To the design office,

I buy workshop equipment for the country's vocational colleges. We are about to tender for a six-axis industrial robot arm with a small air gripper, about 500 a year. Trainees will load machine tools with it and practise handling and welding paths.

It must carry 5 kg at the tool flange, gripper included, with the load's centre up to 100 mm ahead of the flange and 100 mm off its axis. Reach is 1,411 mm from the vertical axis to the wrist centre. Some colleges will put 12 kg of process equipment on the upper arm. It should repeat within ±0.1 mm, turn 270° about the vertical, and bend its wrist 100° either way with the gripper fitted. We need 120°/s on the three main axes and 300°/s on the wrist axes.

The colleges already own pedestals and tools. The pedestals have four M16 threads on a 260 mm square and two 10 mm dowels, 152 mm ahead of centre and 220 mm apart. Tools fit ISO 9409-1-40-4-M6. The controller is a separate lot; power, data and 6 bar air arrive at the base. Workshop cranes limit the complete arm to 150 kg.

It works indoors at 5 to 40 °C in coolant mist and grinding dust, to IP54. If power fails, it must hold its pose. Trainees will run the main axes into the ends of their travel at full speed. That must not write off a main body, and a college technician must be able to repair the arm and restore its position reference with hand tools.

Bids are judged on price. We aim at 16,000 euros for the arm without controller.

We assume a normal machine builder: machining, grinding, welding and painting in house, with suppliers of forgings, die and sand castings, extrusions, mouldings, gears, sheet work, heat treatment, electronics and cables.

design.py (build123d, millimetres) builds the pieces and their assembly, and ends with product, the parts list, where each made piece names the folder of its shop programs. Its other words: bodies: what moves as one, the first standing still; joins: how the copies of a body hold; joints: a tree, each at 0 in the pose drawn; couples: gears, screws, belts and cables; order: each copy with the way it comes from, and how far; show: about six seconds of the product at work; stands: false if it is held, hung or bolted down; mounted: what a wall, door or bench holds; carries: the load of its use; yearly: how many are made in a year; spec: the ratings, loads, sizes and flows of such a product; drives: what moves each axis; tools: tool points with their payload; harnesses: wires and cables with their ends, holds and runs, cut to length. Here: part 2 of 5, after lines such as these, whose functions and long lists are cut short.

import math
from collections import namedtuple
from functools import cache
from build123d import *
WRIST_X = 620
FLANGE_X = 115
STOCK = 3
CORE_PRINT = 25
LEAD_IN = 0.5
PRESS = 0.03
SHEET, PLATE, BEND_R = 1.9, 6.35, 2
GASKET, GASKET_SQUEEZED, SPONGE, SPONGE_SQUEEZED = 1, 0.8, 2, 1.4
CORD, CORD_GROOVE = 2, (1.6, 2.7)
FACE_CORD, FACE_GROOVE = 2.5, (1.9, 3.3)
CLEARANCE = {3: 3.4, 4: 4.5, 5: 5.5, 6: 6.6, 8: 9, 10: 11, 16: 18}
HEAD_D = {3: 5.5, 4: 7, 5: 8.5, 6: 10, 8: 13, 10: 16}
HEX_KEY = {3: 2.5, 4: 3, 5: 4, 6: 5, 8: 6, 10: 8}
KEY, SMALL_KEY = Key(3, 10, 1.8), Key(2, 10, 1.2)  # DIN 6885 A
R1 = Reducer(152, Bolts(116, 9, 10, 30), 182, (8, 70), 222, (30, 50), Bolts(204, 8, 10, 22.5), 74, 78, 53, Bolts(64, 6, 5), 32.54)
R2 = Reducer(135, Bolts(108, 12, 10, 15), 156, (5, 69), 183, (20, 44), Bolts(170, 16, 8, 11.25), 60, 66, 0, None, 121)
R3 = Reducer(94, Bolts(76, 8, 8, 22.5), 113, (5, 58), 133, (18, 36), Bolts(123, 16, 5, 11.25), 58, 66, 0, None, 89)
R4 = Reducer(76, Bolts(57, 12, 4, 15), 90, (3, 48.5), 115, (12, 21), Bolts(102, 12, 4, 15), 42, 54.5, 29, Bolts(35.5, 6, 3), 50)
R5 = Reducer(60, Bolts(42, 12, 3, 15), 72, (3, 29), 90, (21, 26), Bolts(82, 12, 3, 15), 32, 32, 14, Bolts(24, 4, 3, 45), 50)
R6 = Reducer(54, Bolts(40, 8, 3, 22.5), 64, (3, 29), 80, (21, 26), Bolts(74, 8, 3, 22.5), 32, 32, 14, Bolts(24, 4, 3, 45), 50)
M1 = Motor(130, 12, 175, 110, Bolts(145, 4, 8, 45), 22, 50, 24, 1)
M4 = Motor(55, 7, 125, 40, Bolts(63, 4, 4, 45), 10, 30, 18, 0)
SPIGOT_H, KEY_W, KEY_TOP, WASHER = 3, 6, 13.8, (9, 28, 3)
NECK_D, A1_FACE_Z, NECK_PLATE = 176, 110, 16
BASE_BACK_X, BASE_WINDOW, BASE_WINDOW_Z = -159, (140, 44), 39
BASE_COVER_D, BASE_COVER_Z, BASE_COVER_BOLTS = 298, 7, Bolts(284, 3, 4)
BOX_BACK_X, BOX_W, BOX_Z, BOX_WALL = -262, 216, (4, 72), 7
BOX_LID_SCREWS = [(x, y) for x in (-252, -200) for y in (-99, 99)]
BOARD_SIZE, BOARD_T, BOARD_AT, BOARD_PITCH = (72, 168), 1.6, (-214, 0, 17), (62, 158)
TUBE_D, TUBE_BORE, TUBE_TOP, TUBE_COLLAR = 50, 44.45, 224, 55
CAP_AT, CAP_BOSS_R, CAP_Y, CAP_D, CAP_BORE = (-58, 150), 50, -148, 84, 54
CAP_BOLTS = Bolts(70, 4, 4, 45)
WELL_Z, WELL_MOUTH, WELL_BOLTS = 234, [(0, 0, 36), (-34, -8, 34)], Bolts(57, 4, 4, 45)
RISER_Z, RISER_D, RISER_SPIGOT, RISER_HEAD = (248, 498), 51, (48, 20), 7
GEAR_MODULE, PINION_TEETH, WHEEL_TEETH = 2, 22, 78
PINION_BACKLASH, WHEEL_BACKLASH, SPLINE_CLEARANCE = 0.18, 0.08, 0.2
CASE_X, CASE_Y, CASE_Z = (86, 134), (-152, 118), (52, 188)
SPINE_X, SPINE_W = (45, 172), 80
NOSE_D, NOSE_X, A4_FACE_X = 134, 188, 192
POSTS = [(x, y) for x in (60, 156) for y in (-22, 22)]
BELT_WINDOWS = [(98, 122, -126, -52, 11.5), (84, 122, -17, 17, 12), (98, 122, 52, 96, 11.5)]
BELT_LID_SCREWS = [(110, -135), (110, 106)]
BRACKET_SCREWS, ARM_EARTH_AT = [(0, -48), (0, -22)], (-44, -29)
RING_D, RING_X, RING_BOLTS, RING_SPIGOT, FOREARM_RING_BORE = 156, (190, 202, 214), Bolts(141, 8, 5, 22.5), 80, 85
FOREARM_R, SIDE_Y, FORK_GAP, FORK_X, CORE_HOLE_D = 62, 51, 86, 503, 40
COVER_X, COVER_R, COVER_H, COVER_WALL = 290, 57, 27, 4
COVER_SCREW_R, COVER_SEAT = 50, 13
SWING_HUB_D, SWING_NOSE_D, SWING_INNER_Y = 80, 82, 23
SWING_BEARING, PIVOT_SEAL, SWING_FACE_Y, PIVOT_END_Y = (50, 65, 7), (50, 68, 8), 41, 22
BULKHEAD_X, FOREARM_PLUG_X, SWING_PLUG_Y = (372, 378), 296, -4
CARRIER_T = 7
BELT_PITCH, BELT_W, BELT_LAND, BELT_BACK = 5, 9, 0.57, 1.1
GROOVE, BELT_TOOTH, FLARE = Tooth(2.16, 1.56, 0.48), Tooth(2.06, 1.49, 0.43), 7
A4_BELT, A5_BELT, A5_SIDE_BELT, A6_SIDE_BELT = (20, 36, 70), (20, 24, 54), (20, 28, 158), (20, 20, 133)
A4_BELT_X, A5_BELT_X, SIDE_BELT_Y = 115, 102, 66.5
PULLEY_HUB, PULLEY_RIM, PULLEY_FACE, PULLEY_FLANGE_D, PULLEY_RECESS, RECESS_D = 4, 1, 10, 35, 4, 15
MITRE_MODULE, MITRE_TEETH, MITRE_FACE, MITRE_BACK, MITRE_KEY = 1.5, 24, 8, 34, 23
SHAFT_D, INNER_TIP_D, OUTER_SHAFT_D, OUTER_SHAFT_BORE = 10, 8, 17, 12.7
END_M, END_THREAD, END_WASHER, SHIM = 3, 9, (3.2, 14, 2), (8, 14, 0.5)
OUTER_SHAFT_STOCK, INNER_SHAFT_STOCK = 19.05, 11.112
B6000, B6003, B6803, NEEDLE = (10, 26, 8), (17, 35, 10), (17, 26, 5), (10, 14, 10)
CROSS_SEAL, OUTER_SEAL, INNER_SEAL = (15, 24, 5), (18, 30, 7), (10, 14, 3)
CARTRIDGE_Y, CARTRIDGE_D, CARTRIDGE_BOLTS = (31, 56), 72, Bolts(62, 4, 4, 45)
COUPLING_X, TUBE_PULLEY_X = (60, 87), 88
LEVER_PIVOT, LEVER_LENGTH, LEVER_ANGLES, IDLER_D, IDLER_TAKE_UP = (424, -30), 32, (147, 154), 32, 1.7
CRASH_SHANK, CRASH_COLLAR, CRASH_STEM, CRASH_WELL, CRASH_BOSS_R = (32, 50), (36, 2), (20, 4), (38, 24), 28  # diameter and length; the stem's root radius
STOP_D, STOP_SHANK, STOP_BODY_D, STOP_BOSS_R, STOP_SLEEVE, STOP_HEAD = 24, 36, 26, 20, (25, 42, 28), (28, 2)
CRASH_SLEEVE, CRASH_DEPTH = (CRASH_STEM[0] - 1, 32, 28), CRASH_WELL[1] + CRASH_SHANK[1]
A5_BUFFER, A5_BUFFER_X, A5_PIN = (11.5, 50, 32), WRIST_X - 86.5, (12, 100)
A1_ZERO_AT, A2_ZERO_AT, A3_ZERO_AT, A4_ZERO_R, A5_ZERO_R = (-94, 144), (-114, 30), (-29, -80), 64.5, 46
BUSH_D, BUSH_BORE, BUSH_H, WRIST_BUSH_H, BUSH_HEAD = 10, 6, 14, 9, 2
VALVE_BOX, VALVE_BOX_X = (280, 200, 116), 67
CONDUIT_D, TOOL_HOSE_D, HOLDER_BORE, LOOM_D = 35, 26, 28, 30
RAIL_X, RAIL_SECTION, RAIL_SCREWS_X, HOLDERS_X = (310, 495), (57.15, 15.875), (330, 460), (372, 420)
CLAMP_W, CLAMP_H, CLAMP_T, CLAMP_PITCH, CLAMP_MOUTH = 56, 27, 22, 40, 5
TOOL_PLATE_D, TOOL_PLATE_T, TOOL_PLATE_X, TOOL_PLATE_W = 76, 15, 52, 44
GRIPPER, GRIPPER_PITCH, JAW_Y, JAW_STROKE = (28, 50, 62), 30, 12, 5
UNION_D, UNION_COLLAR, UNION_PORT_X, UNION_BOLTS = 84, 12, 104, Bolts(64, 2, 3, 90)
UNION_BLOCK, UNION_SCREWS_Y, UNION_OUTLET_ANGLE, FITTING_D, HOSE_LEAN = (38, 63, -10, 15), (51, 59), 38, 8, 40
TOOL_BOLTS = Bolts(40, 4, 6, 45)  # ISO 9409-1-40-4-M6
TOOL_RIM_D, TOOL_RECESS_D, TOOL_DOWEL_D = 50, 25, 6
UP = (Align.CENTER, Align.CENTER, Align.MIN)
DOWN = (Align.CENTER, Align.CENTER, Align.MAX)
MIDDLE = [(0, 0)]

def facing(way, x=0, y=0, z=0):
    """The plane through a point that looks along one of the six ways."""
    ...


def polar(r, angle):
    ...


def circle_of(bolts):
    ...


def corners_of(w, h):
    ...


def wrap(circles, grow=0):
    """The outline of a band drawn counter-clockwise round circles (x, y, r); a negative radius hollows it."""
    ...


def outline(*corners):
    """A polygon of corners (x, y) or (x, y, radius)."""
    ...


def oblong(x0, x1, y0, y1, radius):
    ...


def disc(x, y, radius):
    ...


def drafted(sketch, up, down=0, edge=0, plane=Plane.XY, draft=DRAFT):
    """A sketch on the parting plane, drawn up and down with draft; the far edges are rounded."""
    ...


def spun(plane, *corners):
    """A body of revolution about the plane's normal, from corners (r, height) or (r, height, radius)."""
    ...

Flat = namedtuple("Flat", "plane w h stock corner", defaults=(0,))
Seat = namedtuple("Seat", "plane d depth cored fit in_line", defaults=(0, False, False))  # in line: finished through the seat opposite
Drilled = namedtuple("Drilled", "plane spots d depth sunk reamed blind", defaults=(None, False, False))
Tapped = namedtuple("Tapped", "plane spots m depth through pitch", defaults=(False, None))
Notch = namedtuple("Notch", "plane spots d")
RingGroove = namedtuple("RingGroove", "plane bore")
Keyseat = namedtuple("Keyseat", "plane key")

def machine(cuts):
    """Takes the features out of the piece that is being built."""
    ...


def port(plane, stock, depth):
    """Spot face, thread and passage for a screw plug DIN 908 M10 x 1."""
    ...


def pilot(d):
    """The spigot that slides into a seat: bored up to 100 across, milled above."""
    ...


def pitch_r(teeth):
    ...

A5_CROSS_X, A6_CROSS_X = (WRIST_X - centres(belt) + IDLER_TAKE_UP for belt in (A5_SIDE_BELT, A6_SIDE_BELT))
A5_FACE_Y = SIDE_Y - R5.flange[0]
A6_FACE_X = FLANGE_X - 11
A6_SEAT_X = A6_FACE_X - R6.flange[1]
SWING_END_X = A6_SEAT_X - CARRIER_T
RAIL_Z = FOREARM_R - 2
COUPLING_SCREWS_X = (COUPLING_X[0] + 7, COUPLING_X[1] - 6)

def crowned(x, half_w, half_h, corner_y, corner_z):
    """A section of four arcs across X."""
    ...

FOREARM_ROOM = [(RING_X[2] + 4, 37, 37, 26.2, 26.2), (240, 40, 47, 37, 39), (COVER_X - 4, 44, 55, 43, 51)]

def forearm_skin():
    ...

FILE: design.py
@cache
def forearm_cores():
    """The gear case behind the bulkhead; the dry hollow before it, with the fork's gap."""
    with BuildPart() as core:
        loft([crowned(*row) for row in FOREARM_ROOM])
        extrude(crowned(*FOREARM_ROOM[-1]), amount=FORK_X - 8 - FOREARM_ROOM[-1][0], dir=(1, 0, 0))
        for x in RAIL_SCREWS_X:  # bosses under the hose rail
            add(spun(facing("+Z", x), (0, 40), (8, 40, 3), (11, FOREARM_R), (0, FOREARM_R)), mode=Mode.SUBTRACT)
        add(spun(facing("+X"), (0, 160), (36, 164), (36, 236), (CORE_HOLE_D / 2, 236), (CORE_HOLE_D / 2, FORK_X + 5), (0, FORK_X + 5)))
        add(drafted(oblong(FORK_X, WRIST_X + 100, -FORK_GAP / 2 - 1, FORK_GAP / 2 + 1, 8), 85, 85, draft=1))
        with Locations((sum(BULKHEAD_X) / 2, 0, 0)):
            Box(BULKHEAD_X[1] - BULKHEAD_X[0], 2 * FOREARM_R, 2 * FOREARM_R, mode=Mode.SUBTRACT)
        blind = [facing(way, x, side * SIDE_Y, z) for way, side in (("+Y", 1), ("-Y", -1)) for x, z in COVER_SCREWS if x < BULKHEAD_X[0]]
        for planes, r, depth in ((CARTRIDGE_SEATS[:2], 36, 11), (FOREARM_PORTS, 10, 11), (blind, 7, 17)):  # bosses in the gear case
            for plane in planes:
                add(spun(plane, (0, -depth), (r, -depth, 2), (r + 1, 0), (0, 0)), mode=Mode.SUBTRACT)
    return tuple(core.solids())


COVER_SCREWS = [(COVER_X - COVER_SCREW_R, 0), (WRIST_X + COVER_SCREW_R, 0), *[(x, side * COVER_SCREW_R) for x in (310, 440, 570) for side in (-1, 1)]]
CARTRIDGE_SEATS = [facing("+Y", A5_CROSS_X, SIDE_Y), facing("-Y", A6_CROSS_X, -SIDE_Y), facing("-Y", WRIST_X, -SIDE_Y)]
LEVER_SEATS = [facing(way, LEVER_PIVOT[0], side * SIDE_Y, LEVER_PIVOT[1]) for way, side in (("+Y", 1), ("-Y", -1))]
FOREARM_PORTS = [facing(way, FOREARM_PLUG_X).offset(FOREARM_R - 3) for way in ("+Z", "-Z")]
WRIST_BUSH_SEATS = [facing("-X", RING_X[1], 0, -A4_ZERO_R), facing("-Y", WRIST_X - A5_ZERO_R, -SIDE_Y)]
FOREARM_CUTS = [
    *[Flat(facing(way, 455, side * SIDE_Y), 466, 130, 7, 9) for way, side in (("+Y", 1), ("-Y", -1))],
    *[Tapped(facing(way, y=side * SIDE_Y), COVER_SCREWS, 4, 11) for way, side in (("+Y", 1), ("-Y", -1))],
    *[Seat(seat, SWING_BEARING[0], 12, fit=True, in_line=seat is CARTRIDGE_SEATS[2]) for seat in CARTRIDGE_SEATS],
    *[Tapped(seat, circle_of(CARTRIDGE_BOLTS), 4, 12, through=True) for seat in CARTRIDGE_SEATS],
    *[Tapped(seat, MIDDLE, 6, 9, through=True) for seat in LEVER_SEATS],
    Seat(facing("+Y", WRIST_X, SIDE_Y), R5.body_d, 10, fit=True),
    Tapped(facing("+Y", WRIST_X, SIDE_Y), circle_of(R5.bolts), 3, 9, through=True),
    Drilled(facing("+Y", A5_BUFFER_X, SIDE_Y), MIDDLE, A5_PIN[0] - 0.02, 2 * SIDE_Y, reamed=True),
    *[Drilled(seat, MIDDLE, BUSH_D, 11, reamed=True) for seat in WRIST_BUSH_SEATS],
    Flat(facing("+Z", sum(RAIL_X) / 2, 0, RAIL_Z), RAIL_X[1] - RAIL_X[0] + 2, 90, STOCK, 9),
    *[cut for plane in FOREARM_PORTS for cut in port(plane, 4, 14)],
    Tapped(facing("+Z", z=RAIL_Z), [(x, 0) for x in RAIL_SCREWS_X], 6, 12),
    Flat(facing("-X", RING_X[1]), RING_D + 4, RING_D + 4, 7),
    Seat(facing("-X", RING_X[1]), RING_SPIGOT, 5, 68, fit=True),
    RingGroove(facing("-X", RING_X[1]), FOREARM_RING_BORE),
    Drilled(facing("-X", RING_X[1]), circle_of(RING_BOLTS), CLEARANCE[5], 15),
    *[Flat(facing(way, RING_X[2] + 7).offset(59), 18, 124, 20, 8.5) for way in ("+Y", "-Y", "+Z", "-Z")],  # seats for the flange's screws
]


def make_forearm():
    with BuildPart() as forearm:
        add(forearm_skin())
        for core in forearm_cores():
            add(core, mode=Mode.SUBTRACT)
        machine(FOREARM_CUTS)
    return forearm.part


def cover_plan(r):
    return wrap([(COVER_X, 0, r), (WRIST_X, 0, r)])


COVER_PARTING = -2


@cache
def side_cover_skin():
    with BuildPart() as skin:
        loft([Plane.XY.offset(z) * cover_plan(COVER_R - inset) for inset, z in ((0, COVER_PARTING), (1, 13), (16, COVER_H))], ruled=True)
        fillet(skin.edges().filter_by(lambda e: e.bounding_box().size.Z < 0.01 and e.center().Z > 0), 8)
    return skin.part


@cache
def side_cover_core():
    with BuildPart() as core:
        loft([Plane.XY.offset(z) * cover_plan(COVER_R - inset) for inset, z in ((5, COVER_PARTING), (6, 11), (18, COVER_H - COVER_WALL))], ruled=True)
        for x, y in COVER_SCREWS:
            add(spun(facing("+Z", x, y), (0, -3), (5.5, -3), (6.5, COVER_H), (0, COVER_H)), mode=Mode.SUBTRACT)
        for x in (COVER_X, WRIST_X):
            add(drafted(disc(x, 0, 30), 0, CORE_PRINT, plane=Plane.XY.offset(COVER_PARTING), draft=5))
    return core.part


SIDE_COVER_CUTS = [
    Flat(facing("-Z", (COVER_X + WRIST_X) / 2), WRIST_X - COVER_X + 2 * COVER_R + 4, 2 * COVER_R + 4, 2),
    Seat(facing("-Z", WRIST_X), R5.flange_d + 2, 8, R5.flange_d - 6),
    Drilled(facing("+Z", z=COVER_H), COVER_SCREWS, CLEARANCE[4], COVER_H, sunk=(8, COVER_H - COVER_SEAT)),
]


def make_side_cover():
    with BuildPart() as cover:
        add(side_cover_skin())
        add(side_cover_core(), mode=Mode.SUBTRACT)
        machine(SIDE_COVER_CUTS)
    return cover.part


# ======== Swing housing: origin on the wrist centre, X along A6
SWING_Y = (-SWING_FACE_Y, A5_FACE_Y + 2)
PIVOT_SEAL_Y = SWING_FACE_Y - PIVOT_SEAL[2]
SWING_BEARING_Y = PIVOT_SEAL_Y - 0.5 - SWING_BEARING[2]


@cache
def swing_skin():
    nose = SWING_NOSE_D / 2
    with BuildPart() as skin:
        add(drafted(disc(0, 0, SWING_HUB_D / 2 + 1), 2 - SWING_Y[0], SWING_Y[1] + 2, 3, Plane.XZ))
        add(spun(facing("+X").rotated((90, 0, 0)), (0, 10), (29, 10), (29, 37, 4), (nose - 1, 50, 10), (nose, SWING_END_X + 2), (0, SWING_END_X + 6)))
        add(drafted(wrap([(-A5_ZERO_R, 0, 7), (12 - A5_ZERO_R, 0, 10)]), 2 - SWING_Y[0], 4, 2, Plane.XZ))  # rib for the zeroing notch
    return skin.part


@cache
def swing_core():
    with BuildPart() as core:
        add(spun(facing("+Y"), (0, -65), (27, -65), (29, 0), (28, SWING_INNER_Y - 2, 2), (0, SWING_INNER_Y - 2)))
        add(spun(facing("+X").rotated((90, 0, 0)), (0, 0), (20.5, 0), (20.5, 38), (29, 52), (29, 105), (0, 108)))
    return core.part


SWING_PORTS = [facing(way, y=SWING_PLUG_Y).offset(SWING_HUB_D / 2 - 2) for way in ("+Z", "-Z")]
SWING_CUTS = [
    Flat(facing("+X", SWING_END_X), SWING_NOSE_D + 4, SWING_NOSE_D + 4, 4),
    Seat(facing("+X", SWING_END_X), R6.body_d, 5, 54, fit=True),
    Tapped(facing("+X", SWING_END_X), circle_of(R6.bolts), 3, 9),
    *[cut for plane in SWING_PORTS for cut in port(plane, 4, 14)],
    Seat(facing("-Y", -A5_ZERO_R, SWING_Y[0] - 2), 26, 2),
    Notch(facing("-Y", -A5_ZERO_R, SWING_Y[0]), MIDDLE, 3),
    Seat(facing("+Y", y=SWING_Y[1] + 2), SWING_HUB_D + 2, 2),
    Seat(facing("+Y", y=SWING_Y[1]), R5.out_d, SWING_Y[1] - A5_FACE_Y, fit=True),
    Drilled(facing("+Y", y=A5_FACE_Y), circle_of(R5.out_bolts), CLEARANCE[3], 9),
    Seat(facing("-Y", y=SWING_Y[0] - 2), SWING_HUB_D + 2, 2, 50),
    Seat(facing("-Y", y=SWING_Y[0]), PIVOT_SEAL[1], PIVOT_SEAL[2], 52, fit=True),
    Seat(facing("-Y", y=-PIVOT_SEAL_Y), SWING_BEARING[1] - PRESS, PIVOT_SEAL_Y - SWING_BEARING_Y, 52, fit=True),
    Seat(facing("-Y", y=SWING_INNER_Y - 2), 50, 2),
]


def make_swing_housing():
    with BuildPart() as housing:
        add(swing_skin())
        add(swing_core(), mode=Mode.SUBTRACT)
        machine(SWING_CUTS)
    return housing.part


# ======== Turned pieces: steps (diameter, height at which it ends) from z = 0, outside and inside
# groove: for a circlip; ring: height of an O-ring in the first step; nose, heel: length and end diameter of a seal's lead-in on the last or first step;
# root: radius at the foot of the last step
Turned = namedtuple("Turned", "outside inside groove edge ring nose heel root", defaults=(None, None, LEAD_IN, None, None, None, None))


def contour(steps, edge, side):
    """Points (r, z) of a stepped outside (side 1) or bore (side -1), with its outer corners chamfered."""
    points, start = [], 0
    for k, (d, end) in enumerate(steps):
        for z, other, way in ((start, k - 1, 1), (end, k + 1, -1)):
            drop = side * (d - steps[other][0]) / 2 if 0 <= other < len(steps) else 2 * edge
            c = min(edge, drop / 2, (end - start) / 4) if d and drop > 0.3 else 0
            points += [(d / 2 - side * c, z), (d / 2, z + way * c)][::way] if c else [(d / 2, z)]
        start = end
    return points


def outer_contour(piece):
    points = contour(piece.outside, piece.edge, 1)
    if piece.nose:
        (d, end), (length, tip) = piece.outside[-1], piece.nose
        points[-2:] = (d / 2, end - length), (tip / 2, end)
    if piece.heel:
        (d, _), (length, tip) = piece.outside[0], piece.heel
        points[:2] = (tip / 2, 0), (d / 2, length)
    if piece.root:
        points[-3] += (piece.root,)
    return points


def cord_groove(d, z):
    """Cuts the groove for an O-ring into a spigot."""
    with Locations((0, 0, z - CORD_GROOVE[1] / 2)):
        add(make_ring(d - 2 * CORD_GROOVE[0], d + 1, CORD_GROOVE[1]), mode=Mode.SUBTRACT)


def turn(piece):
    """Adds a turned body to the piece that is being built."""
    length = piece.outside[-1][1]
    add(spun(Plane.XY, (0, 0), *outer_contour(piece), (0, length)))
    run = []
    for r, z in [*contour(piece.inside or [], piece.edge, -1), (0, length)]:
        if r:
            run.append((r, z))
        elif run:
            add(spun(Plane.XY, (0, run[0][1]), *run, (0, run[-1][1])), mode=Mode.SUBTRACT)
            run = []
    if piece.groove:
        d, z, width = piece.groove
        with Locations((0, 0, z)):
            Cylinder(d / 2, width, align=UP, mode=Mode.SUBTRACT)
    if piece.ring:
        cord_groove(piece.outside[0][0], piece.ring)


def keyseat(z, d=SHAFT_D, key=KEY):
    return Keyseat(facing("+X", d / 2, 0, z), key)


def key_top(d=SHAFT_D, key=KEY):
    return d / 2 - key.sunk + key.w


def keyway_top(d=SHAFT_D, key=KEY):
    return key_top(d, key) + 0.2


def keyway(d=SHAFT_D, key=KEY):
    """Cuts the keyway through the hub that is being built."""
    Box(keyway_top(d, key), key.w, 100, align=(Align.MIN, Align.CENTER, Align.CENTER), mode=Mode.SUBTRACT)


def end_thread(way, z=0):
    """For the screw that clamps a keyed hub against its shoulder."""
    return Tapped(facing(way, z=z), MIDDLE, END_M, END_THREAD)


def set_screw_hole(z, hub_d, bore):
    return Tapped(facing("+X", hub_d / 2, 0, z), MIDDLE, 4, (hub_d - bore) / 2 + 1, through=True)


def flank(teeth, module, play):
    """Radius and half angle of an involute tooth from root to tip."""
    pitch, pressure = teeth * module / 2, math.radians(20)
    base, root, tip = pitch * math.cos(pressure), pitch - 1.25 * module, pitch + module
    half = (math.pi * module / 2 - play) / (2 * pitch) + math.tan(pressure) - pressure
    low = max(base, root)
    radii = [root] * (root < base) + [low, (low + tip) / 2, tip]
    angles = [math.acos(min(base / r, 1)) for r in radii]
    return [(r, math.degrees(half - math.tan(a) + a)) for r, a in zip(radii, angles)]


def gear_outline(teeth, play, grow=0):
    side, step = [(r + grow, half) for r, half in flank(teeth, GEAR_MODULE, play)], 360 / teeth
    edges = []
    for k in range(teeth):
        rising, falling = ([polar(r, k * step + way * half) for r, half in side] for way in (-1, 1))
        for points in (rising, falling):
            edges += [Edge.make_three_point_arc(*points[-3:])] + [Edge.make_line(*points[:2])] * (len(points) - 3)
        edges += [Edge.make_line(rising[-1], falling[-1]), Edge.make_line(falling[0], polar(side[0][0], (k + 1) * step - side[0][1]))]
    return Face(Wire(edges))


SHAFT_SHOULDER = 6.5
PINION = Turned([(36, 26), (GEAR_MODULE * (PINION_TEETH + 2), 44)], [(M1.shaft_d, 44)])


def make_motor_pinion():
    with BuildPart() as pinion:
        turn(PINION)
        extrude(gear_outline(PINION_TEETH, PINION_BACKLASH), amount=50, both=True, mode=Mode.INTERSECT)
        with Locations((KEY_TOP / 2, 0)):  # keyway DIN 6885
            Box(KEY_TOP, KEY_W, 100, mode=Mode.SUBTRACT)
    return pinion.part


WHEEL_PILOT, WHEEL_T = 3, 14
WHEEL = Turned([(GEAR_MODULE * (WHEEL_TEETH + 2), WHEEL_T)], [(R1.in_d, WHEEL_PILOT), (R1.bore + 1, WHEEL_T)])
WHEEL_CUTS = [Drilled(facing("+Z", z=WHEEL_T), circle_of(R1.in_bolts), CLEARANCE[5], WHEEL_T - WHEEL_PILOT)]

def make_a1_wheel():
    with BuildPart() as wheel:
        turn(WHEEL)
        extrude(gear_outline(WHEEL_TEETH, WHEEL_BACKLASH), amount=50, both=True, mode=Mode.INTERSECT)
        machine(WHEEL_CUTS)
    return wheel.part


TUBE_Z = A1_FACE_Z - NECK_PLATE - 3
EDGE_BUSH = (47, 8)
SEAL_LEAD_D = 46.4  # lead-in DIN 3760 on a shaft of 50
CABLE_TUBE = Turned([(TUBE_COLLAR, 3), (TUBE_D - 0.06, TUBE_TOP - TUBE_Z)], [EDGE_BUSH, (TUBE_BORE, TUBE_TOP - TUBE_Z)], nose=(4, SEAL_LEAD_D))


def make_cable_tube():
    with BuildPart() as tube:
        turn(CABLE_TUBE)
    return tube.part


# It carries the well gland high over the column, so that the loom twists over a long, straight length of A1
RISER_FOOT_Z = RISER_Z[0] - RISER_SPIGOT[1]
RISER_LENGTH = RISER_Z[1] - RISER_FOOT_Z
RISER = Turned([(RISER_SPIGOT[0] - 0.06, RISER_SPIGOT[1]), (RISER_D, RISER_LENGTH - RISER_HEAD), (WELL_BOLTS.circle + 11, RISER_LENGTH)], [(TUBE_BORE, RISER_LENGTH)])
RISER_THREADS = Tapped(facing("+Z", z=RISER_LENGTH), circle_of(WELL_BOLTS), WELL_BOLTS.m, RISER_HEAD + 2)


def make_loom_riser():
    with BuildPart() as riser:
        turn(RISER)
        machine([RISER_THREADS])
    return riser.part


CAP_SPIGOT, CAP_T = 5, 6
CAP = Turned([(CAP_BORE - 0.06, CAP_SPIGOT), (CAP_D, CAP_SPIGOT + CAP_T)], edge=1)
CAP_CUTS = [Drilled(facing("+Z", z=CAP_SPIGOT + CAP_T), circle_of(CAP_BOLTS), CLEARANCE[4], CAP_T)]


def make_inspection_cap():
    with BuildPart() as cap:
        turn(CAP)
        machine(CAP_CUTS)
    return cap.part


OUTER_BEARING_X = A5_CROSS_X - MITRE_BACK - B6003[2]
SNOUT, RING_T = OUTER_BEARING_X - RING_X[0], RING_X[1] - RING_X[0]
OUTER_SEAL_X = OUTER_BEARING_X - 1 - OUTER_SEAL[2]
A4_FLANGE = Turned([(RING_D, RING_T), (pilot(RING_SPIGOT), RING_T + 4), (46, SNOUT + 13.5)],
                   [(R4.out_d, A4_FACE_X - RING_X[0]), (26, OUTER_SEAL_X - RING_X[0]), (OUTER_SEAL[1], SNOUT), (B6003[1], SNOUT + 13.5)],
                   (37, SNOUT + B6003[2], 1.6))  # groove DIN 472
A4_FLANGE_CUTS = [
    Drilled(facing("-Z", z=A4_FACE_X - RING_X[0]), circle_of(R4.out_bolts), CLEARANCE[4], RING_T + 2),
    Tapped(facing("-Z"), circle_of(RING_BOLTS), 5, RING_T, through=True),
    Drilled(facing("-Z", y=-A4_ZERO_R), MIDDLE, 15, RING_T),  # way for the zeroing gauge
    Drilled(facing("-Z"), circle_of(R4.bolts), HEAD_D[R4.bolts.m] + 0.5, RING_T),  # ways for the screws of the reducer's case
]


def make_a4_flange():
    with BuildPart() as flange:
        turn(A4_FLANGE)
        machine(A4_FLANGE_CUTS)
    return flange.part


def pulley_d(teeth):
    return round(2 * (pitch_r(teeth) - BELT_LAND), 2)


@cache
def pulley_outline(teeth):
    """The first groove lies on X."""
    rim, (x, y) = pulley_d(teeth) / 2, polar(GROOVE.r, 90 + FLARE)
    x += GROOVE.r - GROOVE.height
    mouth = y - x * math.tan(math.radians(FLARE))
    with BuildSketch() as groove:
        with BuildLine():
            ThreePointArc((x, y), (-GROOVE.height, 0), (x, -y))
            Polyline((x, -y), (0, -mouth), (1, 0), (0, mouth), (x, y))
        make_face()
    with BuildSketch() as section:
        Circle(rim)
        with PolarLocations(rim, teeth):
            add(groove.sketch, mode=Mode.SUBTRACT)
        fillet(section.vertices().filter_by(lambda v: math.hypot(v.X, v.Y) > rim - 0.01), GROOVE.edge_r)
    return section.sketch


def grooves(teeth, z, length):
    """Cuts the HTD 5M grooves of a pulley."""
    with BuildSketch(Plane.XY.offset(z)) as gaps:
        Circle(pulley_d(teeth) / 2 + 1)
        add(pulley_outline(teeth), mode=Mode.SUBTRACT)
    extrude(gaps.sketch, amount=length, mode=Mode.SUBTRACT)


TOOTH_LENGTH = 11
A4_PULLEY_X = A4_BELT_X - TOOTH_LENGTH / 2
A4_PULLEY_SEAT = A4_FACE_X - R4.in_end - A4_PULLEY_X
A4_PULLEY = Turned([(pulley_d(A4_BELT[1]), TOOTH_LENGTH), (62, TOOTH_LENGTH + 2), (48, A4_PULLEY_SEAT + 2.5)],
                   [(B6803[1] - PRESS / 2, B6803[2]), (23, A4_PULLEY_SEAT), (R4.in_d, A4_PULLEY_SEAT + 2.5)])
A4_PULLEY_CUTS = [Drilled(facing("-Z"), circle_of(R4.in_bolts), CLEARANCE[3], A4_PULLEY_SEAT, sunk=(6, 3.5))]


def make_a4_pulley():
    with BuildPart() as pulley:
        turn(A4_PULLEY)
        grooves(A4_BELT[1], 0, TOOTH_LENGTH)
        machine(A4_PULLEY_CUTS)
    return pulley.part


TUBE_PULLEY_TEETH_Z, TUBE_PULLEY_LENGTH = A5_BELT_X - TOOTH_LENGTH / 2 - TUBE_PULLEY_X, A4_PULLEY_X - TUBE_PULLEY_X
TUBE_PULLEY_FLANGE_Z = TUBE_PULLEY_TEETH_Z + TOOTH_LENGTH
TUBE_PULLEY = Turned([(30, TUBE_PULLEY_TEETH_Z), (pulley_d(A5_BELT[1]), TUBE_PULLEY_FLANGE_Z), (42, TUBE_PULLEY_FLANGE_Z + PULLEY_RIM), (20.4, TUBE_PULLEY_LENGTH)],
                     [(OUTER_SHAFT_D + 0.02, TUBE_PULLEY_LENGTH)], edge=0.3)
TUBE_PULLEY_CUTS = [set_screw_hole(4, 30, OUTER_SHAFT_D)]


def make_shaft_pulley():
    with BuildPart() as pulley:
        turn(TUBE_PULLEY)
        grooves(A5_BELT[1], TUBE_PULLEY_TEETH_Z, TOOTH_LENGTH)
        keyway(OUTER_SHAFT_D, SMALL_KEY)
        machine(TUBE_PULLEY_CUTS)
    return pulley.part


A5_PULLEY = Turned([(48, 1.5), (pulley_d(A5_SIDE_BELT[1]), 12)], [(R5.in_d, 2), (R5.bore, 12)])
A5_PULLEY_CUTS = [Drilled(facing("+Z", z=12), circle_of(R5.in_bolts), CLEARANCE[3], 10, sunk=(6, 3.5))]


def make_a5_pulley():
    with BuildPart() as pulley:
        turn(A5_PULLEY)
        grooves(A5_SIDE_BELT[1], 1.5, TOOTH_LENGTH)
        machine(A5_PULLEY_CUTS)
    return pulley.part


SHAFT_END = 14
NEEDLE_X = A5_CROSS_X - SHAFT_END - NEEDLE[2]
INNER_SEAL_X = NEEDLE_X - INNER_SEAL[2]
OUTER_SHAFT_LENGTH = A5_CROSS_X - SHAFT_END - TUBE_PULLEY_X
OUTER_SHAFT = Turned([(OUTER_SHAFT_D, TUBE_PULLEY_LENGTH + B6803[2]), (OUTER_SHAFT_STOCK, OUTER_SEAL_X - 3 - TUBE_PULLEY_X),
                      (OUTER_SEAL[0], OUTER_BEARING_X - TUBE_PULLEY_X), (OUTER_SHAFT_D, OUTER_SHAFT_LENGTH)],
                     [(OUTER_SHAFT_BORE, INNER_SEAL_X - TUBE_PULLEY_X), (NEEDLE[1] - PRESS, OUTER_SHAFT_LENGTH)], edge=0.3)
OUTER_SHAFT_CUTS = [keyseat(6.5, OUTER_SHAFT_D, SMALL_KEY)]


def make_outer_shaft():
    with BuildPart() as shaft:
        turn(OUTER_SHAFT)
        machine(OUTER_SHAFT_CUTS)
    return shaft.part


# The inner shaft butts on the end of the A6 motor's shaft, which takes the gear's thrust; a shim on its shoulder sets the mesh
INNER_SHAFT_X, SHIM_X = SPINE_X[0] + M4.shaft_length, A6_CROSS_X - MITRE_BACK - SHIM[2]
INNER_SHAFT_LENGTH = A6_CROSS_X - SHAFT_END - INNER_SHAFT_X
INNER_SHAFT = Turned([(SHAFT_D - 0.02, COUPLING_X[1] + 0.5 - INNER_SHAFT_X), (INNER_SHAFT_STOCK, INNER_SEAL_X - 1 - INNER_SHAFT_X),
                      (SHAFT_D, SHIM_X - INNER_SHAFT_X), (INNER_TIP_D, INNER_SHAFT_LENGTH)], edge=0.3)
INNER_SHAFT_CUTS = [keyseat(COUPLING_SCREWS_X[1] - INNER_SHAFT_X), keyseat(A6_CROSS_X - MITRE_KEY - INNER_SHAFT_X, INNER_TIP_D, SMALL_KEY), end_thread("+Z", INNER_SHAFT_LENGTH)]


def make_inner_shaft():
    with BuildPart() as shaft:
        turn(INNER_SHAFT)
        machine(INNER_SHAFT_CUTS)
    return shaft.part


COUPLING = Turned([(25, COUPLING_X[1] - COUPLING_X[0])], [(SHAFT_D, COUPLING_X[1] - COUPLING_X[0])])
COUPLING_CUTS = [set_screw_hole(x - COUPLING_X[0], 25, SHAFT_D) for x in COUPLING_SCREWS_X]


def make_coupling():
    with BuildPart() as coupling:
        turn(COUPLING)
        keyway()
        machine(COUPLING_CUTS)
    return coupling.part


CARTRIDGE_RING_Y = SIDE_Y - 4


def cartridge_from(y):
    """Profile and holes of a cartridge whose spigot reaches in to y."""
    height, seat = CARTRIDGE_Y[1] - y, MITRE_BACK - y
    profile = Turned([(SWING_BEARING[0] - 0.02, SIDE_Y - y), (CARTRIDGE_D, height)],
                     [(B6000[1], seat + 2 * B6000[2]), (22, height - CROSS_SEAL[2]), (CROSS_SEAL[1], height)],
                     (27.2, seat - 1.3, 1.3), ring=CARTRIDGE_RING_Y - y)  # groove DIN 472
    return profile, [Drilled(facing("+Z", z=height), circle_of(CARTRIDGE_BOLTS), CLEARANCE[4], CARTRIDGE_Y[1] - SIDE_Y)]


CARTRIDGE, CARTRIDGE_CUTS = cartridge_from(CARTRIDGE_Y[0])
# The pivot's cartridge also carries the swing bearing and, on a hardened and ground race, the lip that seals the swing housing
PIVOT_BLANK, PIVOT_CARTRIDGE_CUTS = cartridge_from(PIVOT_END_Y)
PIVOT_CARTRIDGE = PIVOT_BLANK._replace(heel=(SWING_BEARING_Y - PIVOT_END_Y, SEAL_LEAD_D))


def make_bearing_cartridge():
    with BuildPart() as cartridge:
        turn(CARTRIDGE)
        machine(CARTRIDGE_CUTS)
    return cartridge.part


def make_pivot_cartridge():
    with BuildPart() as cartridge:
        turn(PIVOT_CARTRIDGE)
        machine(PIVOT_CARTRIDGE_CUTS)
    return cartridge.part


PULLEY_W = PULLEY_FACE + 2 * PULLEY_RIM
SIDE_PULLEY_Y, PULLEY_LENGTH = SIDE_BELT_Y - PULLEY_W / 2 - PULLEY_HUB, PULLEY_HUB + PULLEY_W
MOTOR_PULLEY_LENGTH = M4.shaft_length - SHAFT_SHOULDER + 1 + PULLEY_RECESS
A4_PULLEY_HUB, A5_PULLEY_HUB = (x - PULLEY_W / 2 - CASE_X[0] - SHAFT_SHOULDER for x in (A4_BELT_X, A5_BELT_X))
JOURNAL, CROSS_SHAFT_LENGTH = MITRE_BACK + 2 * B6000[2] - SHAFT_END, SIDE_PULLEY_Y + PULLEY_LENGTH - PULLEY_RECESS - 0.3 - SHAFT_END
CROSS_SHAFT = Turned([(SHAFT_D, JOURNAL), (CROSS_SEAL[0], SIDE_PULLEY_Y - SHAFT_END), (SHAFT_D, CROSS_SHAFT_LENGTH)])
GEAR_SEAT = [keyseat(MITRE_KEY - SHAFT_END), end_thread("-Z")]
CROSS_SHAFT_CUTS = [keyseat(CROSS_SHAFT_LENGTH - 1 - KEY.length / 2), end_thread("+Z", CROSS_SHAFT_LENGTH), *GEAR_SEAT]


def make_cross_shaft():
    with BuildPart() as shaft:
        turn(CROSS_SHAFT)
        machine(CROSS_SHAFT_CUTS)
    return shaft.part


# It goes on after the belt, clamps the small pulley on its shaft, and is that pulley's outer flange
BELT_FLANGE_H = PULLEY_RECESS + 0.6
BELT_FLANGE = Turned([(RECESS_D - 0.05, PULLEY_RECESS - PULLEY_RIM + 0.1), (PULLEY_FLANGE_D, BELT_FLANGE_H)], [(CLEARANCE[END_M], BELT_FLANGE_H)], edge=0.3)
BELT_FLANGE_RECESS = Seat(facing("+Z", z=BELT_FLANGE_H), HEAD_D[END_M] + 1, BELT_FLANGE_H - END_WASHER[2])


def make_belt_flange():
    with BuildPart() as flange:
        turn(BELT_FLANGE)
        machine([BELT_FLANGE_RECESS])
    return flange.part


STUB_SEAT = A6_FACE_X - R6.in_end - SHAFT_END
GEAR_STUB = Turned([(SHAFT_D, JOURNAL), (14, STUB_SEAT - 5), (37, STUB_SEAT + 2)])
GEAR_STUB_CUTS = [
    Seat(facing("+Z", z=STUB_SEAT + 2), R6.in_d, 2, fit=True),
    Drilled(facing("+Z", z=STUB_SEAT), circle_of(R6.in_bolts), CLEARANCE[3], 5),
    *GEAR_SEAT,
]


def make_gear_stub():
    with BuildPart() as stub:
        turn(GEAR_STUB)
        machine(GEAR_STUB_CUTS)
    return stub.part


# The carrier lies between swing housing and A6 reducer; its two bearings hold the gear stub, and with it the wave generator
CARRIER_H = A6_SEAT_X - CARTRIDGE_Y[0]
STUB_CARRIER = Turned([(36, 27), (50, CARRIER_H - CARRIER_T - 4), (pilot(R6.body_d), CARRIER_H - CARRIER_T), (SWING_NOSE_D, CARRIER_H)],
                      [CARTRIDGE.inside[0], (22, 31), (40, CARRIER_H - 3.5), (R6.body_d, CARRIER_H)], CARTRIDGE.groove)
STUB_CARRIER_CUTS = [
    Drilled(facing("+Z", z=CARRIER_H), circle_of(R6.bolts), CLEARANCE[3] + 0.2, CARRIER_T),
    Notch(facing("-Y", 0, -SWING_NOSE_D / 2, CARRIER_H - CARRIER_T / 2), MIDDLE, 3),  # at A6's zero a gauge drops into this notch and the flange's
]


def make_stub_carrier():
    with BuildPart() as carrier:
        turn(STUB_CARRIER)
        machine(STUB_CARRIER_CUTS)
    return carrier.part


TOOL_FLANGE_T = FLANGE_X - A6_FACE_X + 2
TOOL_DOWEL = [(TOOL_BOLTS.circle / 2, 0)]
TOOL_FLANGE = Turned([(62, 6), (TOOL_RIM_D - 0.02, TOOL_FLANGE_T)], [(R6.out_d, 2), (20, TOOL_FLANGE_T - 6), (TOOL_RECESS_D, TOOL_FLANGE_T)])
TOOL_FLANGE_CUTS = [
    Drilled(facing("+Z", z=TOOL_FLANGE_T), circle_of(R6.out_bolts), CLEARANCE[3], TOOL_FLANGE_T - 2, sunk=(6, 4.5)),
    Drilled(facing("+Z", z=TOOL_FLANGE_T), TOOL_DOWEL, TOOL_DOWEL_D, TOOL_FLANGE_T - 2, reamed=True),
    Tapped(facing("+Z", z=TOOL_FLANGE_T), circle_of(TOOL_BOLTS), 6, TOOL_FLANGE_T - 2, through=True),
    Notch(facing("-X", -TOOL_FLANGE.outside[0][0] / 2, 0, 3), MIDDLE, 3),
]


def make_tool_flange():
    with BuildPart() as flange:
        turn(TOOL_FLANGE)
        machine(TOOL_FLANGE_CUTS)
    return flange.part


ZEROING_BUSH, WRIST_BUSH = (Turned([(13.5, BUSH_HEAD), (BUSH_D + 0.04, h)], [(BUSH_BORE, h)]) for h in (BUSH_H, WRIST_BUSH_H))


def make_zeroing_bush():
    with BuildPart() as bush:
        turn(ZEROING_BUSH)
    return bush.part


def make_wrist_bush():
    with BuildPart() as bush:
        turn(WRIST_BUSH)
    return bush.part


STOP_PIN = Turned([(STOP_D + 0.05, STOP_SHANK), (STOP_BODY_D, STOP_SHANK + STOP_SLEEVE[2]), (STOP_HEAD[0], STOP_SHANK + STOP_SLEEVE[2] + STOP_HEAD[1])])


def make_stop_pin():
    with BuildPart() as pin:
        turn(STOP_PIN)
    return pin.part


CRASH_PIN = Turned([(CRASH_SHANK[0] + 0.05, CRASH_SHANK[1]), (CRASH_COLLAR[0], CRASH_SHANK[1] + CRASH_COLLAR[1]), (CRASH_STEM[0], CRASH_DEPTH + CRASH_SLEEVE[2])],
                   edge=1, root=CRASH_STEM[1])


def make_crash_pin():
    with BuildPart() as pin:
        turn(CRASH_PIN)
    return pin.part


PIN_D, PIN_SHANK = 8, 12
CENTRE_PIN = Turned([(PIN_D + 0.04, PIN_SHANK), (20, 30), (6, 38)], edge=1)


def make_centre_pin():
    with BuildPart() as pin:
        turn(CENTRE_PIN)
    return pin.part


# ======== Tool and hose holders
def tool_plate_plan():
    with BuildSketch() as plan:
        Circle(TOOL_PLATE_D / 2)
        Rectangle(TOOL_PLATE_X, TOOL_PLATE_W, align=(Align.MIN, Align.CENTER))
        fillet(plan.vertices().filter_by(lambda v: abs(math.hypot(v.X, v.Y) - TOOL_PLATE_D / 2) < 0.01), 9)
    return plan.sketch


TOOL_PILOT = 2
UNION_OUTLETS = [polar(UNION_BOLTS.circle / 2, side * UNION_OUTLET_ANGLE) for side in (-1, 1)]
TOOL_PLATE_CUTS = [
    Seat(facing("-Z"), TOOL_RIM_D, TOOL_PILOT, fit=True),
    Drilled(facing("-Z", z=TOOL_PILOT), TOOL_DOWEL, TOOL_DOWEL_D - 0.02, 10.5, reamed=True, blind=True),
    Drilled(facing("-Z", z=TOOL_PILOT), MIDDLE, PIN_D, TOOL_PLATE_T - TOOL_PILOT, reamed=True),
    Drilled(facing("+Z", z=TOOL_PLATE_T), circle_of(TOOL_BOLTS), CLEARANCE[6], TOOL_PLATE_T - TOOL_PILOT, sunk=(11, 6)),
    Drilled(facing("+Z", z=TOOL_PLATE_T), circle_of(UNION_BOLTS), CLEARANCE[3], TOOL_PLATE_T, sunk=(6, 3)),
    Drilled(facing("+Z", z=TOOL_PLATE_T), UNION_OUTLETS, FITTING_D + 0.5, TOOL_PLATE_T),
    Tapped(facing("+X", TOOL_PLATE_X, 0, TOOL_PLATE_T / 2), [(side * GRIPPER_PITCH / 2, 0) for side in (-1, 1)], 5, 12),
]


def make_tool_plate():
    with BuildPart() as plate:
        extrude(tool_plate_plan(), amount=TOOL_PLATE_T)
        machine(TOOL_PLATE_CUTS)
    return plate.part


FINGER_W = 12
FINGER = [(0, 0), (5, 0), (5, 22, 4), (1, 30), (-3, 30), (-3, 19), (0, 15, 4)]
FINGER_SCREWS = [(y, 0) for y in (3.5, 10)]
FINGER_CUTS = [Drilled(facing("+X", 5, 0, FINGER_W / 2), FINGER_SCREWS, CLEARANCE[3], 5)]


def make_finger():
    with BuildPart() as finger:
        extrude(outline(*FINGER), amount=FINGER_W)
        machine(FINGER_CUTS)
    return finger.part


RAIL_CUTS = [
    Drilled(facing("+Z", z=RAIL_SECTION[1]), [(x, 0) for x in RAIL_SCREWS_X], CLEARANCE[6], RAIL_SECTION[1], sunk=(11, 6)),
    Tapped(facing("+Z", z=RAIL_SECTION[1]), [(x, side * CLAMP_PITCH / 2) for x in HOLDERS_X for side in (-1, 1)], 5, RAIL_SECTION[1], through=True),
]


def make_hose_rail():
    with BuildPart() as rail:
        with Locations((sum(RAIL_X) / 2, 0)):
            Box(RAIL_X[1] - RAIL_X[0], *RAIL_SECTION, align=UP)
        machine(RAIL_CUTS)
    return rail.part


def clamp_half_plan():
    with BuildSketch() as plan:
        add(outline((-CLAMP_W / 2, 0), (CLAMP_W / 2, 0), (CLAMP_W / 2, CLAMP_H, 12), (-CLAMP_W / 2, CLAMP_H, 12)))
        Circle(HOLDER_BORE / 2, mode=Mode.SUBTRACT)
    return plan.sketch


CLAMP_SUNK = 8
CLAMP_CUTS = [Drilled(facing("+Y", y=CLAMP_H), [(side * CLAMP_PITCH / 2, 0) for side in (-1, 1)], CLEARANCE[5], CLAMP_H, sunk=(10, CLAMP_SUNK))]


def make_clamp_half():
    with BuildPart() as half:
        extrude(clamp_half_plan(), amount=CLAMP_T / 2, both=True)
        fillet(half.edges().filter_by(GeomType.CIRCLE).filter_by(lambda edge: abs(edge.radius - HOLDER_BORE / 2) < 0.01), CLAMP_MOUTH)
        machine(CLAMP_CUTS)
    return half.part


# ======== Sheet pieces
def pierced(sketch, *holes):
    """The sketch less round holes, given as (spots, diameter)."""
    with BuildSketch() as blank:
        add(sketch)
        for spots, d in holes:
            with Locations(spots):
                Circle(d / 2, mode=Mode.SUBTRACT)
    return blank.sketch


LID_OUTLINE = (BOX_BACK_X, BASE_BACK_X - 1, -BOX_W / 2, BOX_W / 2, 8)
GASKET_WINDOW = (BOX_BACK_X + BOX_WALL, BASE_BACK_X - BOX_WALL, 17 - BOX_W / 2, BOX_W / 2 - 17, 5)


def base_cover_plan():
    """Closes the base from below"""
    return pierced(disc(0, 0, BASE_COVER_D / 2), (circle_of(BASE_COVER_BOLTS), CLEARANCE[4]))


def connector_lid_plan():
    return pierced(oblong(*LID_OUTLINE), (BOX_LID_SCREWS, CLEARANCE[4]))


def connector_gasket_plan():
    with BuildSketch() as plan:
        add(connector_lid_plan())
        add(oblong(*GASKET_WINDOW), mode=Mode.SUBTRACT)
    return plan.sketch


def belt_lid_plan():
    """Its tabs cover the middle window and the way for the driver; the lid slides forward, then out sideways between the posts."""
    (x, right), (_, left) = BELT_LID_SCREWS
    window, _, _, half, _ = BELT_WINDOWS[1]
    with BuildSketch() as plan:
        add(outline((x - 18, right - 8), (x + 18, right - 8), (x + 18, left + 7), (x - 18, left + 7)))
        for back, y in ((window - 7, half + 6), (COUPLING_SCREWS_X[0] - 8, 9)):
            add(outline((back, -y), (x, -y), (x, y), (back, y)))
        fillet(plan.vertices(), 5)
    return plan.sketch


def belt_gasket_plan():
    with BuildSketch() as plan:
        add(pierced(belt_lid_plan(), (BELT_LID_SCREWS, CLEARANCE[4])))
        for window in BELT_WINDOWS:
            add(oblong(*window), mode=Mode.SUBTRACT)
    return plan.sketch


def cover_gasket_plan():
    with BuildSketch() as window:
        add(cover_plan(COVER_R - 5))
        with Locations(COVER_SCREWS):
            Circle(4.5, mode=Mode.SUBTRACT)
        fillet(window.vertices().filter_by(lambda v: min(math.dist((v.X, v.Y), screw) for screw in COVER_SCREWS) < 4.51 and abs(v.Y) > 1
                                           and abs(abs(v.Y) - COVER_SCREW_R) > 0.01), 2)
    with BuildSketch() as plan:
        add(pierced(cover_plan(COVER_R), (COVER_SCREWS, CLEARANCE[4])))
        add(window.sketch, mode=Mode.SUBTRACT)
    return plan.sketch


def make_base_cover():
    with BuildPart() as cover:
        extrude(base_cover_plan(), amount=SHEET)
    return cover.part


def make_connector_lid():
    with BuildPart() as lid:
        extrude(connector_lid_plan(), amount=SHEET)
    return lid.part


def make_connector_gasket():
    with BuildPart() as gasket:
        extrude(connector_gasket_plan(), amount=SPONGE)
    return gasket.part


def make_belt_gasket():
    with BuildPart() as gasket:
        extrude(belt_gasket_plan(), amount=SPONGE)
    return gasket.part


def make_cover_gasket():
    with BuildPart() as gasket:
        extrude(cover_gasket_plan(), amount=GASKET)
    return gasket.part


# A wall is folded up from the edge of a floor: the way it looks, its distance, width, height and holes (along, up, diameter)
Wall = namedtuple("Wall", "angle out width height holes")
FOLD = BEND_R + SHEET
BOX_FLOOR = (VALVE_BOX[0] - 2 * FOLD, VALVE_BOX[1] - 2 * FOLD)
LID_SCREWS_X, LID_SCREW_DOWN, CLINCH_HOLE = (-115, 115), 14, 5.4
GROMMET_AT, GROMMET_D, GLAND_AT, GLAND_M = (-22, 46), 20, (37, 56), 40
SPARE_ENTRY_AT, SPARE_ENTRY_D = (-85, 32), 16
VALVE_AT, VALVE, VALVE_PITCH = (-10, 82), (96, 22, 32), 56
VALVE_SCREWS = [(VALVE_AT[0] + side * VALVE_PITCH / 2, VALVE_AT[1]) for side in (-1, 1)]
BOX_CLIP_SCREW = (85, -45)
BOX_POSTS = [(x - VALVE_BOX_X, y) for x, y in POSTS]
FLOOR_SCREWS = [(x, y) for x in (-70, 104) for y in (-84, 84)]
FLOOR_HOLES = [([*BOX_POSTS, BOX_CLIP_SCREW], CLEARANCE[6]), (FLOOR_SCREWS, CLEARANCE[5]), (VALVE_SCREWS, CLEARANCE[4])]
SIDE_HOLES = [(x, VALVE_BOX[2] - LID_SCREW_DOWN, CLEARANCE[4] + 0.5) for x in LID_SCREWS_X]
BOX_WALLS = [
    Wall(0, VALVE_BOX[0] / 2, VALVE_BOX[1] - 2 * SHEET - 1, VALVE_BOX[2] - SHEET, [(*GLAND_AT, GLAND_M + 0.5)]),
    Wall(180, VALVE_BOX[0] / 2, VALVE_BOX[1] - 2 * SHEET - 1, VALVE_BOX[2] - SHEET, []),
    Wall(90, VALVE_BOX[1] / 2, VALVE_BOX[0], VALVE_BOX[2], SIDE_HOLES),
    Wall(270, VALVE_BOX[1] / 2, VALVE_BOX[0], VALVE_BOX[2], [*SIDE_HOLES, (*GROMMET_AT, GROMMET_D), (*SPARE_ENTRY_AT, SPARE_ENTRY_D)]),
]
LID_TOP = (VALVE_BOX[0], VALVE_BOX[1] - 2 * SHEET - 2 * FOLD)
LID_WALLS = [Wall(angle, VALVE_BOX[1] / 2 - SHEET, VALVE_BOX[0] - 6, 24, [(x, LID_SCREW_DOWN, CLINCH_HOLE) for x in LID_SCREWS_X]) for angle in (90, 270)]


def fold_up(floor, walls):
    """Adds a floor and its walls to the piece that is being built."""
    Box(*floor, SHEET, align=UP)
    for wall in walls:
        turned, root = Rot(0, 0, wall.angle), min(floor[wall.angle % 180 == 0], wall.width)
        with BuildSketch(Plane.XZ) as bend:
            with Locations((wall.out - FOLD, FOLD)):
                Circle(FOLD)
                Circle(BEND_R, mode=Mode.SUBTRACT)
                Rectangle(FOLD, FOLD, align=(Align.MIN, Align.MAX), mode=Mode.INTERSECT)
        extrude(turned * bend.sketch, amount=root / 2, both=True)
        leaf = outline((-wall.width / 2, FOLD), (wall.width / 2, FOLD), (wall.width / 2, wall.height), (-wall.width / 2, wall.height))
        leaf = pierced(leaf, *[([(u, v)], d) for u, v, d in wall.holes])
        extrude(turned * (Plane.YZ.offset(wall.out - SHEET) * leaf), amount=SHEET, dir=(*polar(1, wall.angle), 0))


def make_valve_box():
    with BuildPart() as box:
        fold_up(BOX_FLOOR, BOX_WALLS)
        for spots, d in FLOOR_HOLES:
            with Locations(spots):
                Hole(d / 2)
    return box.part


def make_valve_box_lid():
    with BuildPart() as lid:
        fold_up(LID_TOP, LID_WALLS)
    return lid.part


# ======== Plates: a cut outline, with holes drilled and tapped as (spots, thread)
Plate = namedtuple("Plate", "plan drilled tapped")
ELBOW_CLIP_SCREW, TOOL_CLIP_SCREW = (-50, -78), (UNION_PORT_X, 114)
TOOL_BRACKET_SCREWS = [(UNION_PORT_X, y) for y in UNION_SCREWS_Y]


def elbow_bracket():
    x, y = ELBOW_CLIP_SCREW
    return Plate(wrap([(*BRACKET_SCREWS[1], 11), (x - 34, y, 12), (0, y, 11)]), [(BRACKET_SCREWS, 5)], [([ELBOW_CLIP_SCREW], 6)])


def tool_bracket():
    return Plate(wrap([(*TOOL_BRACKET_SCREWS[0], 6), (*TOOL_CLIP_SCREW, 9)]), [(TOOL_BRACKET_SCREWS, 4)], [([TOOL_CLIP_SCREW], 6)])


def idler_lever():
    return Plate(wrap([(0, 0, 10), (LEVER_LENGTH, 0, 9)]), [(MIDDLE, 6)], [([(LEVER_LENGTH, 0)], 6)])


def box_plate():
    (x0, y0), *_, (x1, y1) = FLOOR_SCREWS
    return Plate(oblong(x0 - 10, x1 + 10, y0 - 10, y1 + 10, 10), [(BOX_POSTS, 6)], [(VALVE_SCREWS, 4), (FLOOR_SCREWS, 5), ([BOX_CLIP_SCREW], 6)])


def belt_lid():
    return Plate(belt_lid_plan(), [(BELT_LID_SCREWS, 4)], [])


def pressure_ring(bolts):
    """Spreads the preload of a reducer's output screws over the link arm's hub"""
    width = HEAD_D[bolts.m] + 6
    return Plate(pierced(disc(0, 0, (bolts.circle + width) / 2), (MIDDLE, bolts.circle - width)), [(circle_of(bolts), bolts.m)], [])


def cut_out(plate):
    """Adds a plate to the piece that is being built."""
    extrude(pierced(plate.plan, *[(spots, CLEARANCE[m]) for spots, m in plate.drilled], *plate.tapped), amount=PLATE)


def make_elbow_bracket():
    with BuildPart() as bracket:
        cut_out(elbow_bracket())
    return bracket.part


def make_tool_bracket():
    with BuildPart() as bracket:
        cut_out(tool_bracket())
    return bracket.part


def make_idler_lever():
    with BuildPart() as lever:
        cut_out(idler_lever())
    return lever.part


def make_box_plate():
    with BuildPart() as plate:
        cut_out(box_plate())
    return plate.part


def make_belt_lid():
    with BuildPart() as lid:
        cut_out(belt_lid())
    return lid.part


def make_a2_pressure_ring():
    with BuildPart() as ring:
        cut_out(pressure_ring(R2.out_bolts))
    return ring.part


def make_a3_pressure_ring():
    with BuildPart() as ring:
        cut_out(pressure_ring(R3.out_bolts))
    return ring.part

def make_resolver_board():
    with BuildPart() as board:
        Box(*BOARD_SIZE, BOARD_T, align=UP)
        with Locations(corners_of(*BOARD_PITCH)):
            Hole(1.6)
    return board.part


# ======== Bought parts, to their catalogue sizes
def make_ring(bore, outside, width):
    """Washer, spacer, seal or bearing ring."""
    with BuildPart() as ring:
        Cylinder(outside / 2, width, align=UP)
        Hole(bore / 2)
    return ring.part


def make_inner_ring(bore, outside, width):
    return make_ring(bore, bore + 0.32 * (outside - bore), width)


def make_outer_ring(bore, outside, width):
    return make_ring(bore + 0.32 * (outside - bore) + 0.6, outside, width)


def hexagon(across, z, height, mode=Mode.ADD):
    with BuildSketch(Plane.XY.offset(z)) as sketch:
        RegularPolygon(across / 2, 6, major_radius=False)
    extrude(sketch.sketch, amount=height, mode=mode)


@cache
def make_cap_screw(m, length):
    with BuildPart() as screw:
        r = HEAD_D[m] / 2
        add(spun(Plane.XY, (0, -length), (m / 2 - 0.4, -length), (m / 2, 0.4 - length), (m / 2, 0), (r, 0), (r, 0.9 * m), (0.9 * r, m), (0, m)))
        hexagon(HEX_KEY[m], 0.45 * m, m, Mode.SUBTRACT)
    return screw.part


SET_SCREW = 6


def make_set_screw():
    with BuildPart() as screw:
        Cylinder(2, SET_SCREW, align=DOWN)
        chamfer(screw.edges().sort_by(Axis.Z)[0], 0.45)
        hexagon(2, -2, 2, Mode.SUBTRACT)
    return screw.part


def make_key(key):
    with BuildPart() as bar:
        with BuildSketch():
            SlotOverall(key.length, key.w)
        extrude(amount=key.w)
        chamfer(bar.faces().filter_by(Axis.Z).edges(), 0.2)
    return bar.part


def make_dowel(d, length):
    with BuildPart() as dowel:
        Cylinder(d / 2, length, align=UP)
        chamfer(dowel.edges().filter_by(GeomType.CIRCLE), 0.5)
    return dowel.part


def make_circlip(groove, width, thickness):
    with BuildPart() as clip:
        add(make_ring(groove - 2 * width, groove, thickness))
        with Locations((groove / 2, 0)):
            Box(3 * width, groove / 4, 3 * thickness, mode=Mode.SUBTRACT)
    return clip.part


def make_o_ring(bore):
    with BuildPart() as ring:
        Torus(bore / 2 - CORD_GROOVE[0] / 2, CORD / 2)
    return ring.part


def make_face_ring(bore):
    with BuildPart() as ring:
        Torus((bore + FACE_CORD) / 2, FACE_CORD / 2)
    return ring.part


def cord_z(reducer):
    return reducer.flange[1] + 3.5


def make_reducer_case(r, sealed=False):
    """Reducers stand on their output face, with the input up."""
    body, flange, wall = pilot(r.body_d) / 2, r.flange_d / 2, r.body[1] - 4
    with BuildPart() as case:
        add(spun(Plane.XY, (r.out_d / 2 + 0.05, r.body[0]), (body - 0.8, r.body[0]), (body, r.body[0] + 0.8), (body, r.flange[0]), (flange, r.flange[0]), (flange, r.flange[1]),
                 (body, r.flange[1]), (body, r.body[1] - 0.8), (body - 0.8, r.body[1]), (r.in_d / 2 + 0.05, r.body[1]), (r.in_d / 2 + 0.05, wall), (r.out_d / 2 + 0.05, wall)))
        with Locations(circle_of(r.bolts)):
            Hole(CLEARANCE[r.bolts.m] / 2)
        if sealed:
            cord_groove(r.body_d, cord_z(r))
    return case.part


def thread_depth(bolts):
    return 1.5 * bolts.m + 3


def input_start(r):
    return thread_depth(r.out_bolts) + 4


def make_reducer_output(r):
    with BuildPart() as output:
        Cylinder(pilot(r.out_d) / 2, r.body[1] - 4.1, align=UP)
        chamfer(output.edges().filter_by(GeomType.CIRCLE), LEAD_IN)
        with Locations((0, 0, input_start(r) - 0.1)):
            Cylinder(r.in_d / 2 + 0.05, r.in_end, align=UP, mode=Mode.SUBTRACT)
        if r.bore > 20:
            Hole(r.bore / 2)
        with Locations(circle_of(r.out_bolts)):
            Cylinder(r.out_bolts.m / 2, thread_depth(r.out_bolts), align=UP, mode=Mode.SUBTRACT)
    return output.part


def make_reducer_input(r):
    """Eccentric shaft or wave generator, with a bolt circle or an involute spline."""
    with BuildPart() as shaft:
        with Locations((0, 0, r.in_end)):
            Cylinder(pilot(r.in_d) / 2, r.in_end - input_start(r), align=DOWN)
        chamfer(shaft.edges().filter_by(GeomType.CIRCLE), LEAD_IN)
        Hole((r.bore or 32) / 2)
        if r.in_bolts:
            with Locations([(x, y, r.in_end) for x, y in circle_of(r.in_bolts)]):
                Hole(r.in_bolts.m / 2, thread_depth(r.in_bolts))
        else:
            extrude(Plane.XY.offset(r.in_end) * gear_outline(PINION_TEETH, 0, SPLINE_CLEARANCE), amount=19, both=True, mode=Mode.SUBTRACT)
            with Locations((0, 0, r.in_end)):
                Hole(GEAR_MODULE * (PINION_TEETH - 1) / 2, 19)
    return shaft.part


def motor_joints(m):
    """Heights at which stator and brake, and brake and resolver meet; motors hang below their flange face."""
    return -round(0.58 * m.length), -round(0.8 * m.length)


def motor_section(m, less=0):
    half, corner = m.frame / 2 - 1 - less, (m.bolts.circle - HEAD_D[m.bolts.m]) / 2 - 1 - less
    with BuildSketch() as section:
        Rectangle(2 * half, 2 * half)
        Rectangle(2 * corner, 2 * corner, rotation=45, mode=Mode.INTERSECT)
        fillet(section.vertices(), m.frame / 12)
    return section.sketch


def motor_sockets(m):
    """Mouths of the power and the resolver socket: turned sideways, or to the rear on the small motors."""
    brake, resolver = motor_joints(m)
    y = m.frame / 2 + m.socket_d * 0.7
    if m.socket_way:
        return [facing("+X" if m.socket_way > 0 else "-X", m.socket_way * 22, y, z) for z in ((brake + resolver) / 2, (resolver - m.length) / 2 + 2)]
    return [facing("-Z", x, y, z) for x, z in ((12, brake - 34), (-12, resolver - 32))]


def socket_on(m, mouth):
    """Adds an angled round socket to the motor part that is being built."""
    with Locations(mouth):
        Cylinder(m.socket_d / 2, 22 + m.socket_d / 2, align=DOWN)
    with Locations(facing("+Y", *mouth.offset(-22).origin)):
        Cylinder(m.socket_d / 2 - 1, m.socket_d * 0.7 + 7, align=DOWN)


def make_motor_stator(m):
    brake, _ = motor_joints(m)
    with BuildPart() as stator:
        Box(m.frame, m.frame, m.flange, align=DOWN)
        Cylinder(m.bolts.circle / 2 + 1.25 * m.bolts.m, m.flange, align=DOWN, mode=Mode.INTERSECT)
        extrude(motor_section(m), amount=brake)
        Cylinder(pilot(m.spigot) / 2, SPIGOT_H, align=UP)
        chamfer(stator.edges().sort_by(Axis.Z)[-1], LEAD_IN)
        with Locations(circle_of(m.bolts)):
            Hole((m.bolts.m + 1.4) / 2, m.flange)
        with Locations((0, 0, -m.flange - 6)):
            Hole(0.25 * m.frame + 0.5, m.length)
        Hole(m.shaft_d / 2 + 1.55)
    return stator.part


def make_motor_brake(m):
    brake, resolver = motor_joints(m)
    with BuildPart() as housing:
        extrude(Plane.XY.offset(brake) * motor_section(m, 0.6), amount=resolver - brake)
        socket_on(m, motor_sockets(m)[0])
        with Locations((0, 0, brake)):
            Hole(0.32 * m.frame + 1, 9)
            Hole(m.shaft_d / 2 + 1.55)
    return housing.part
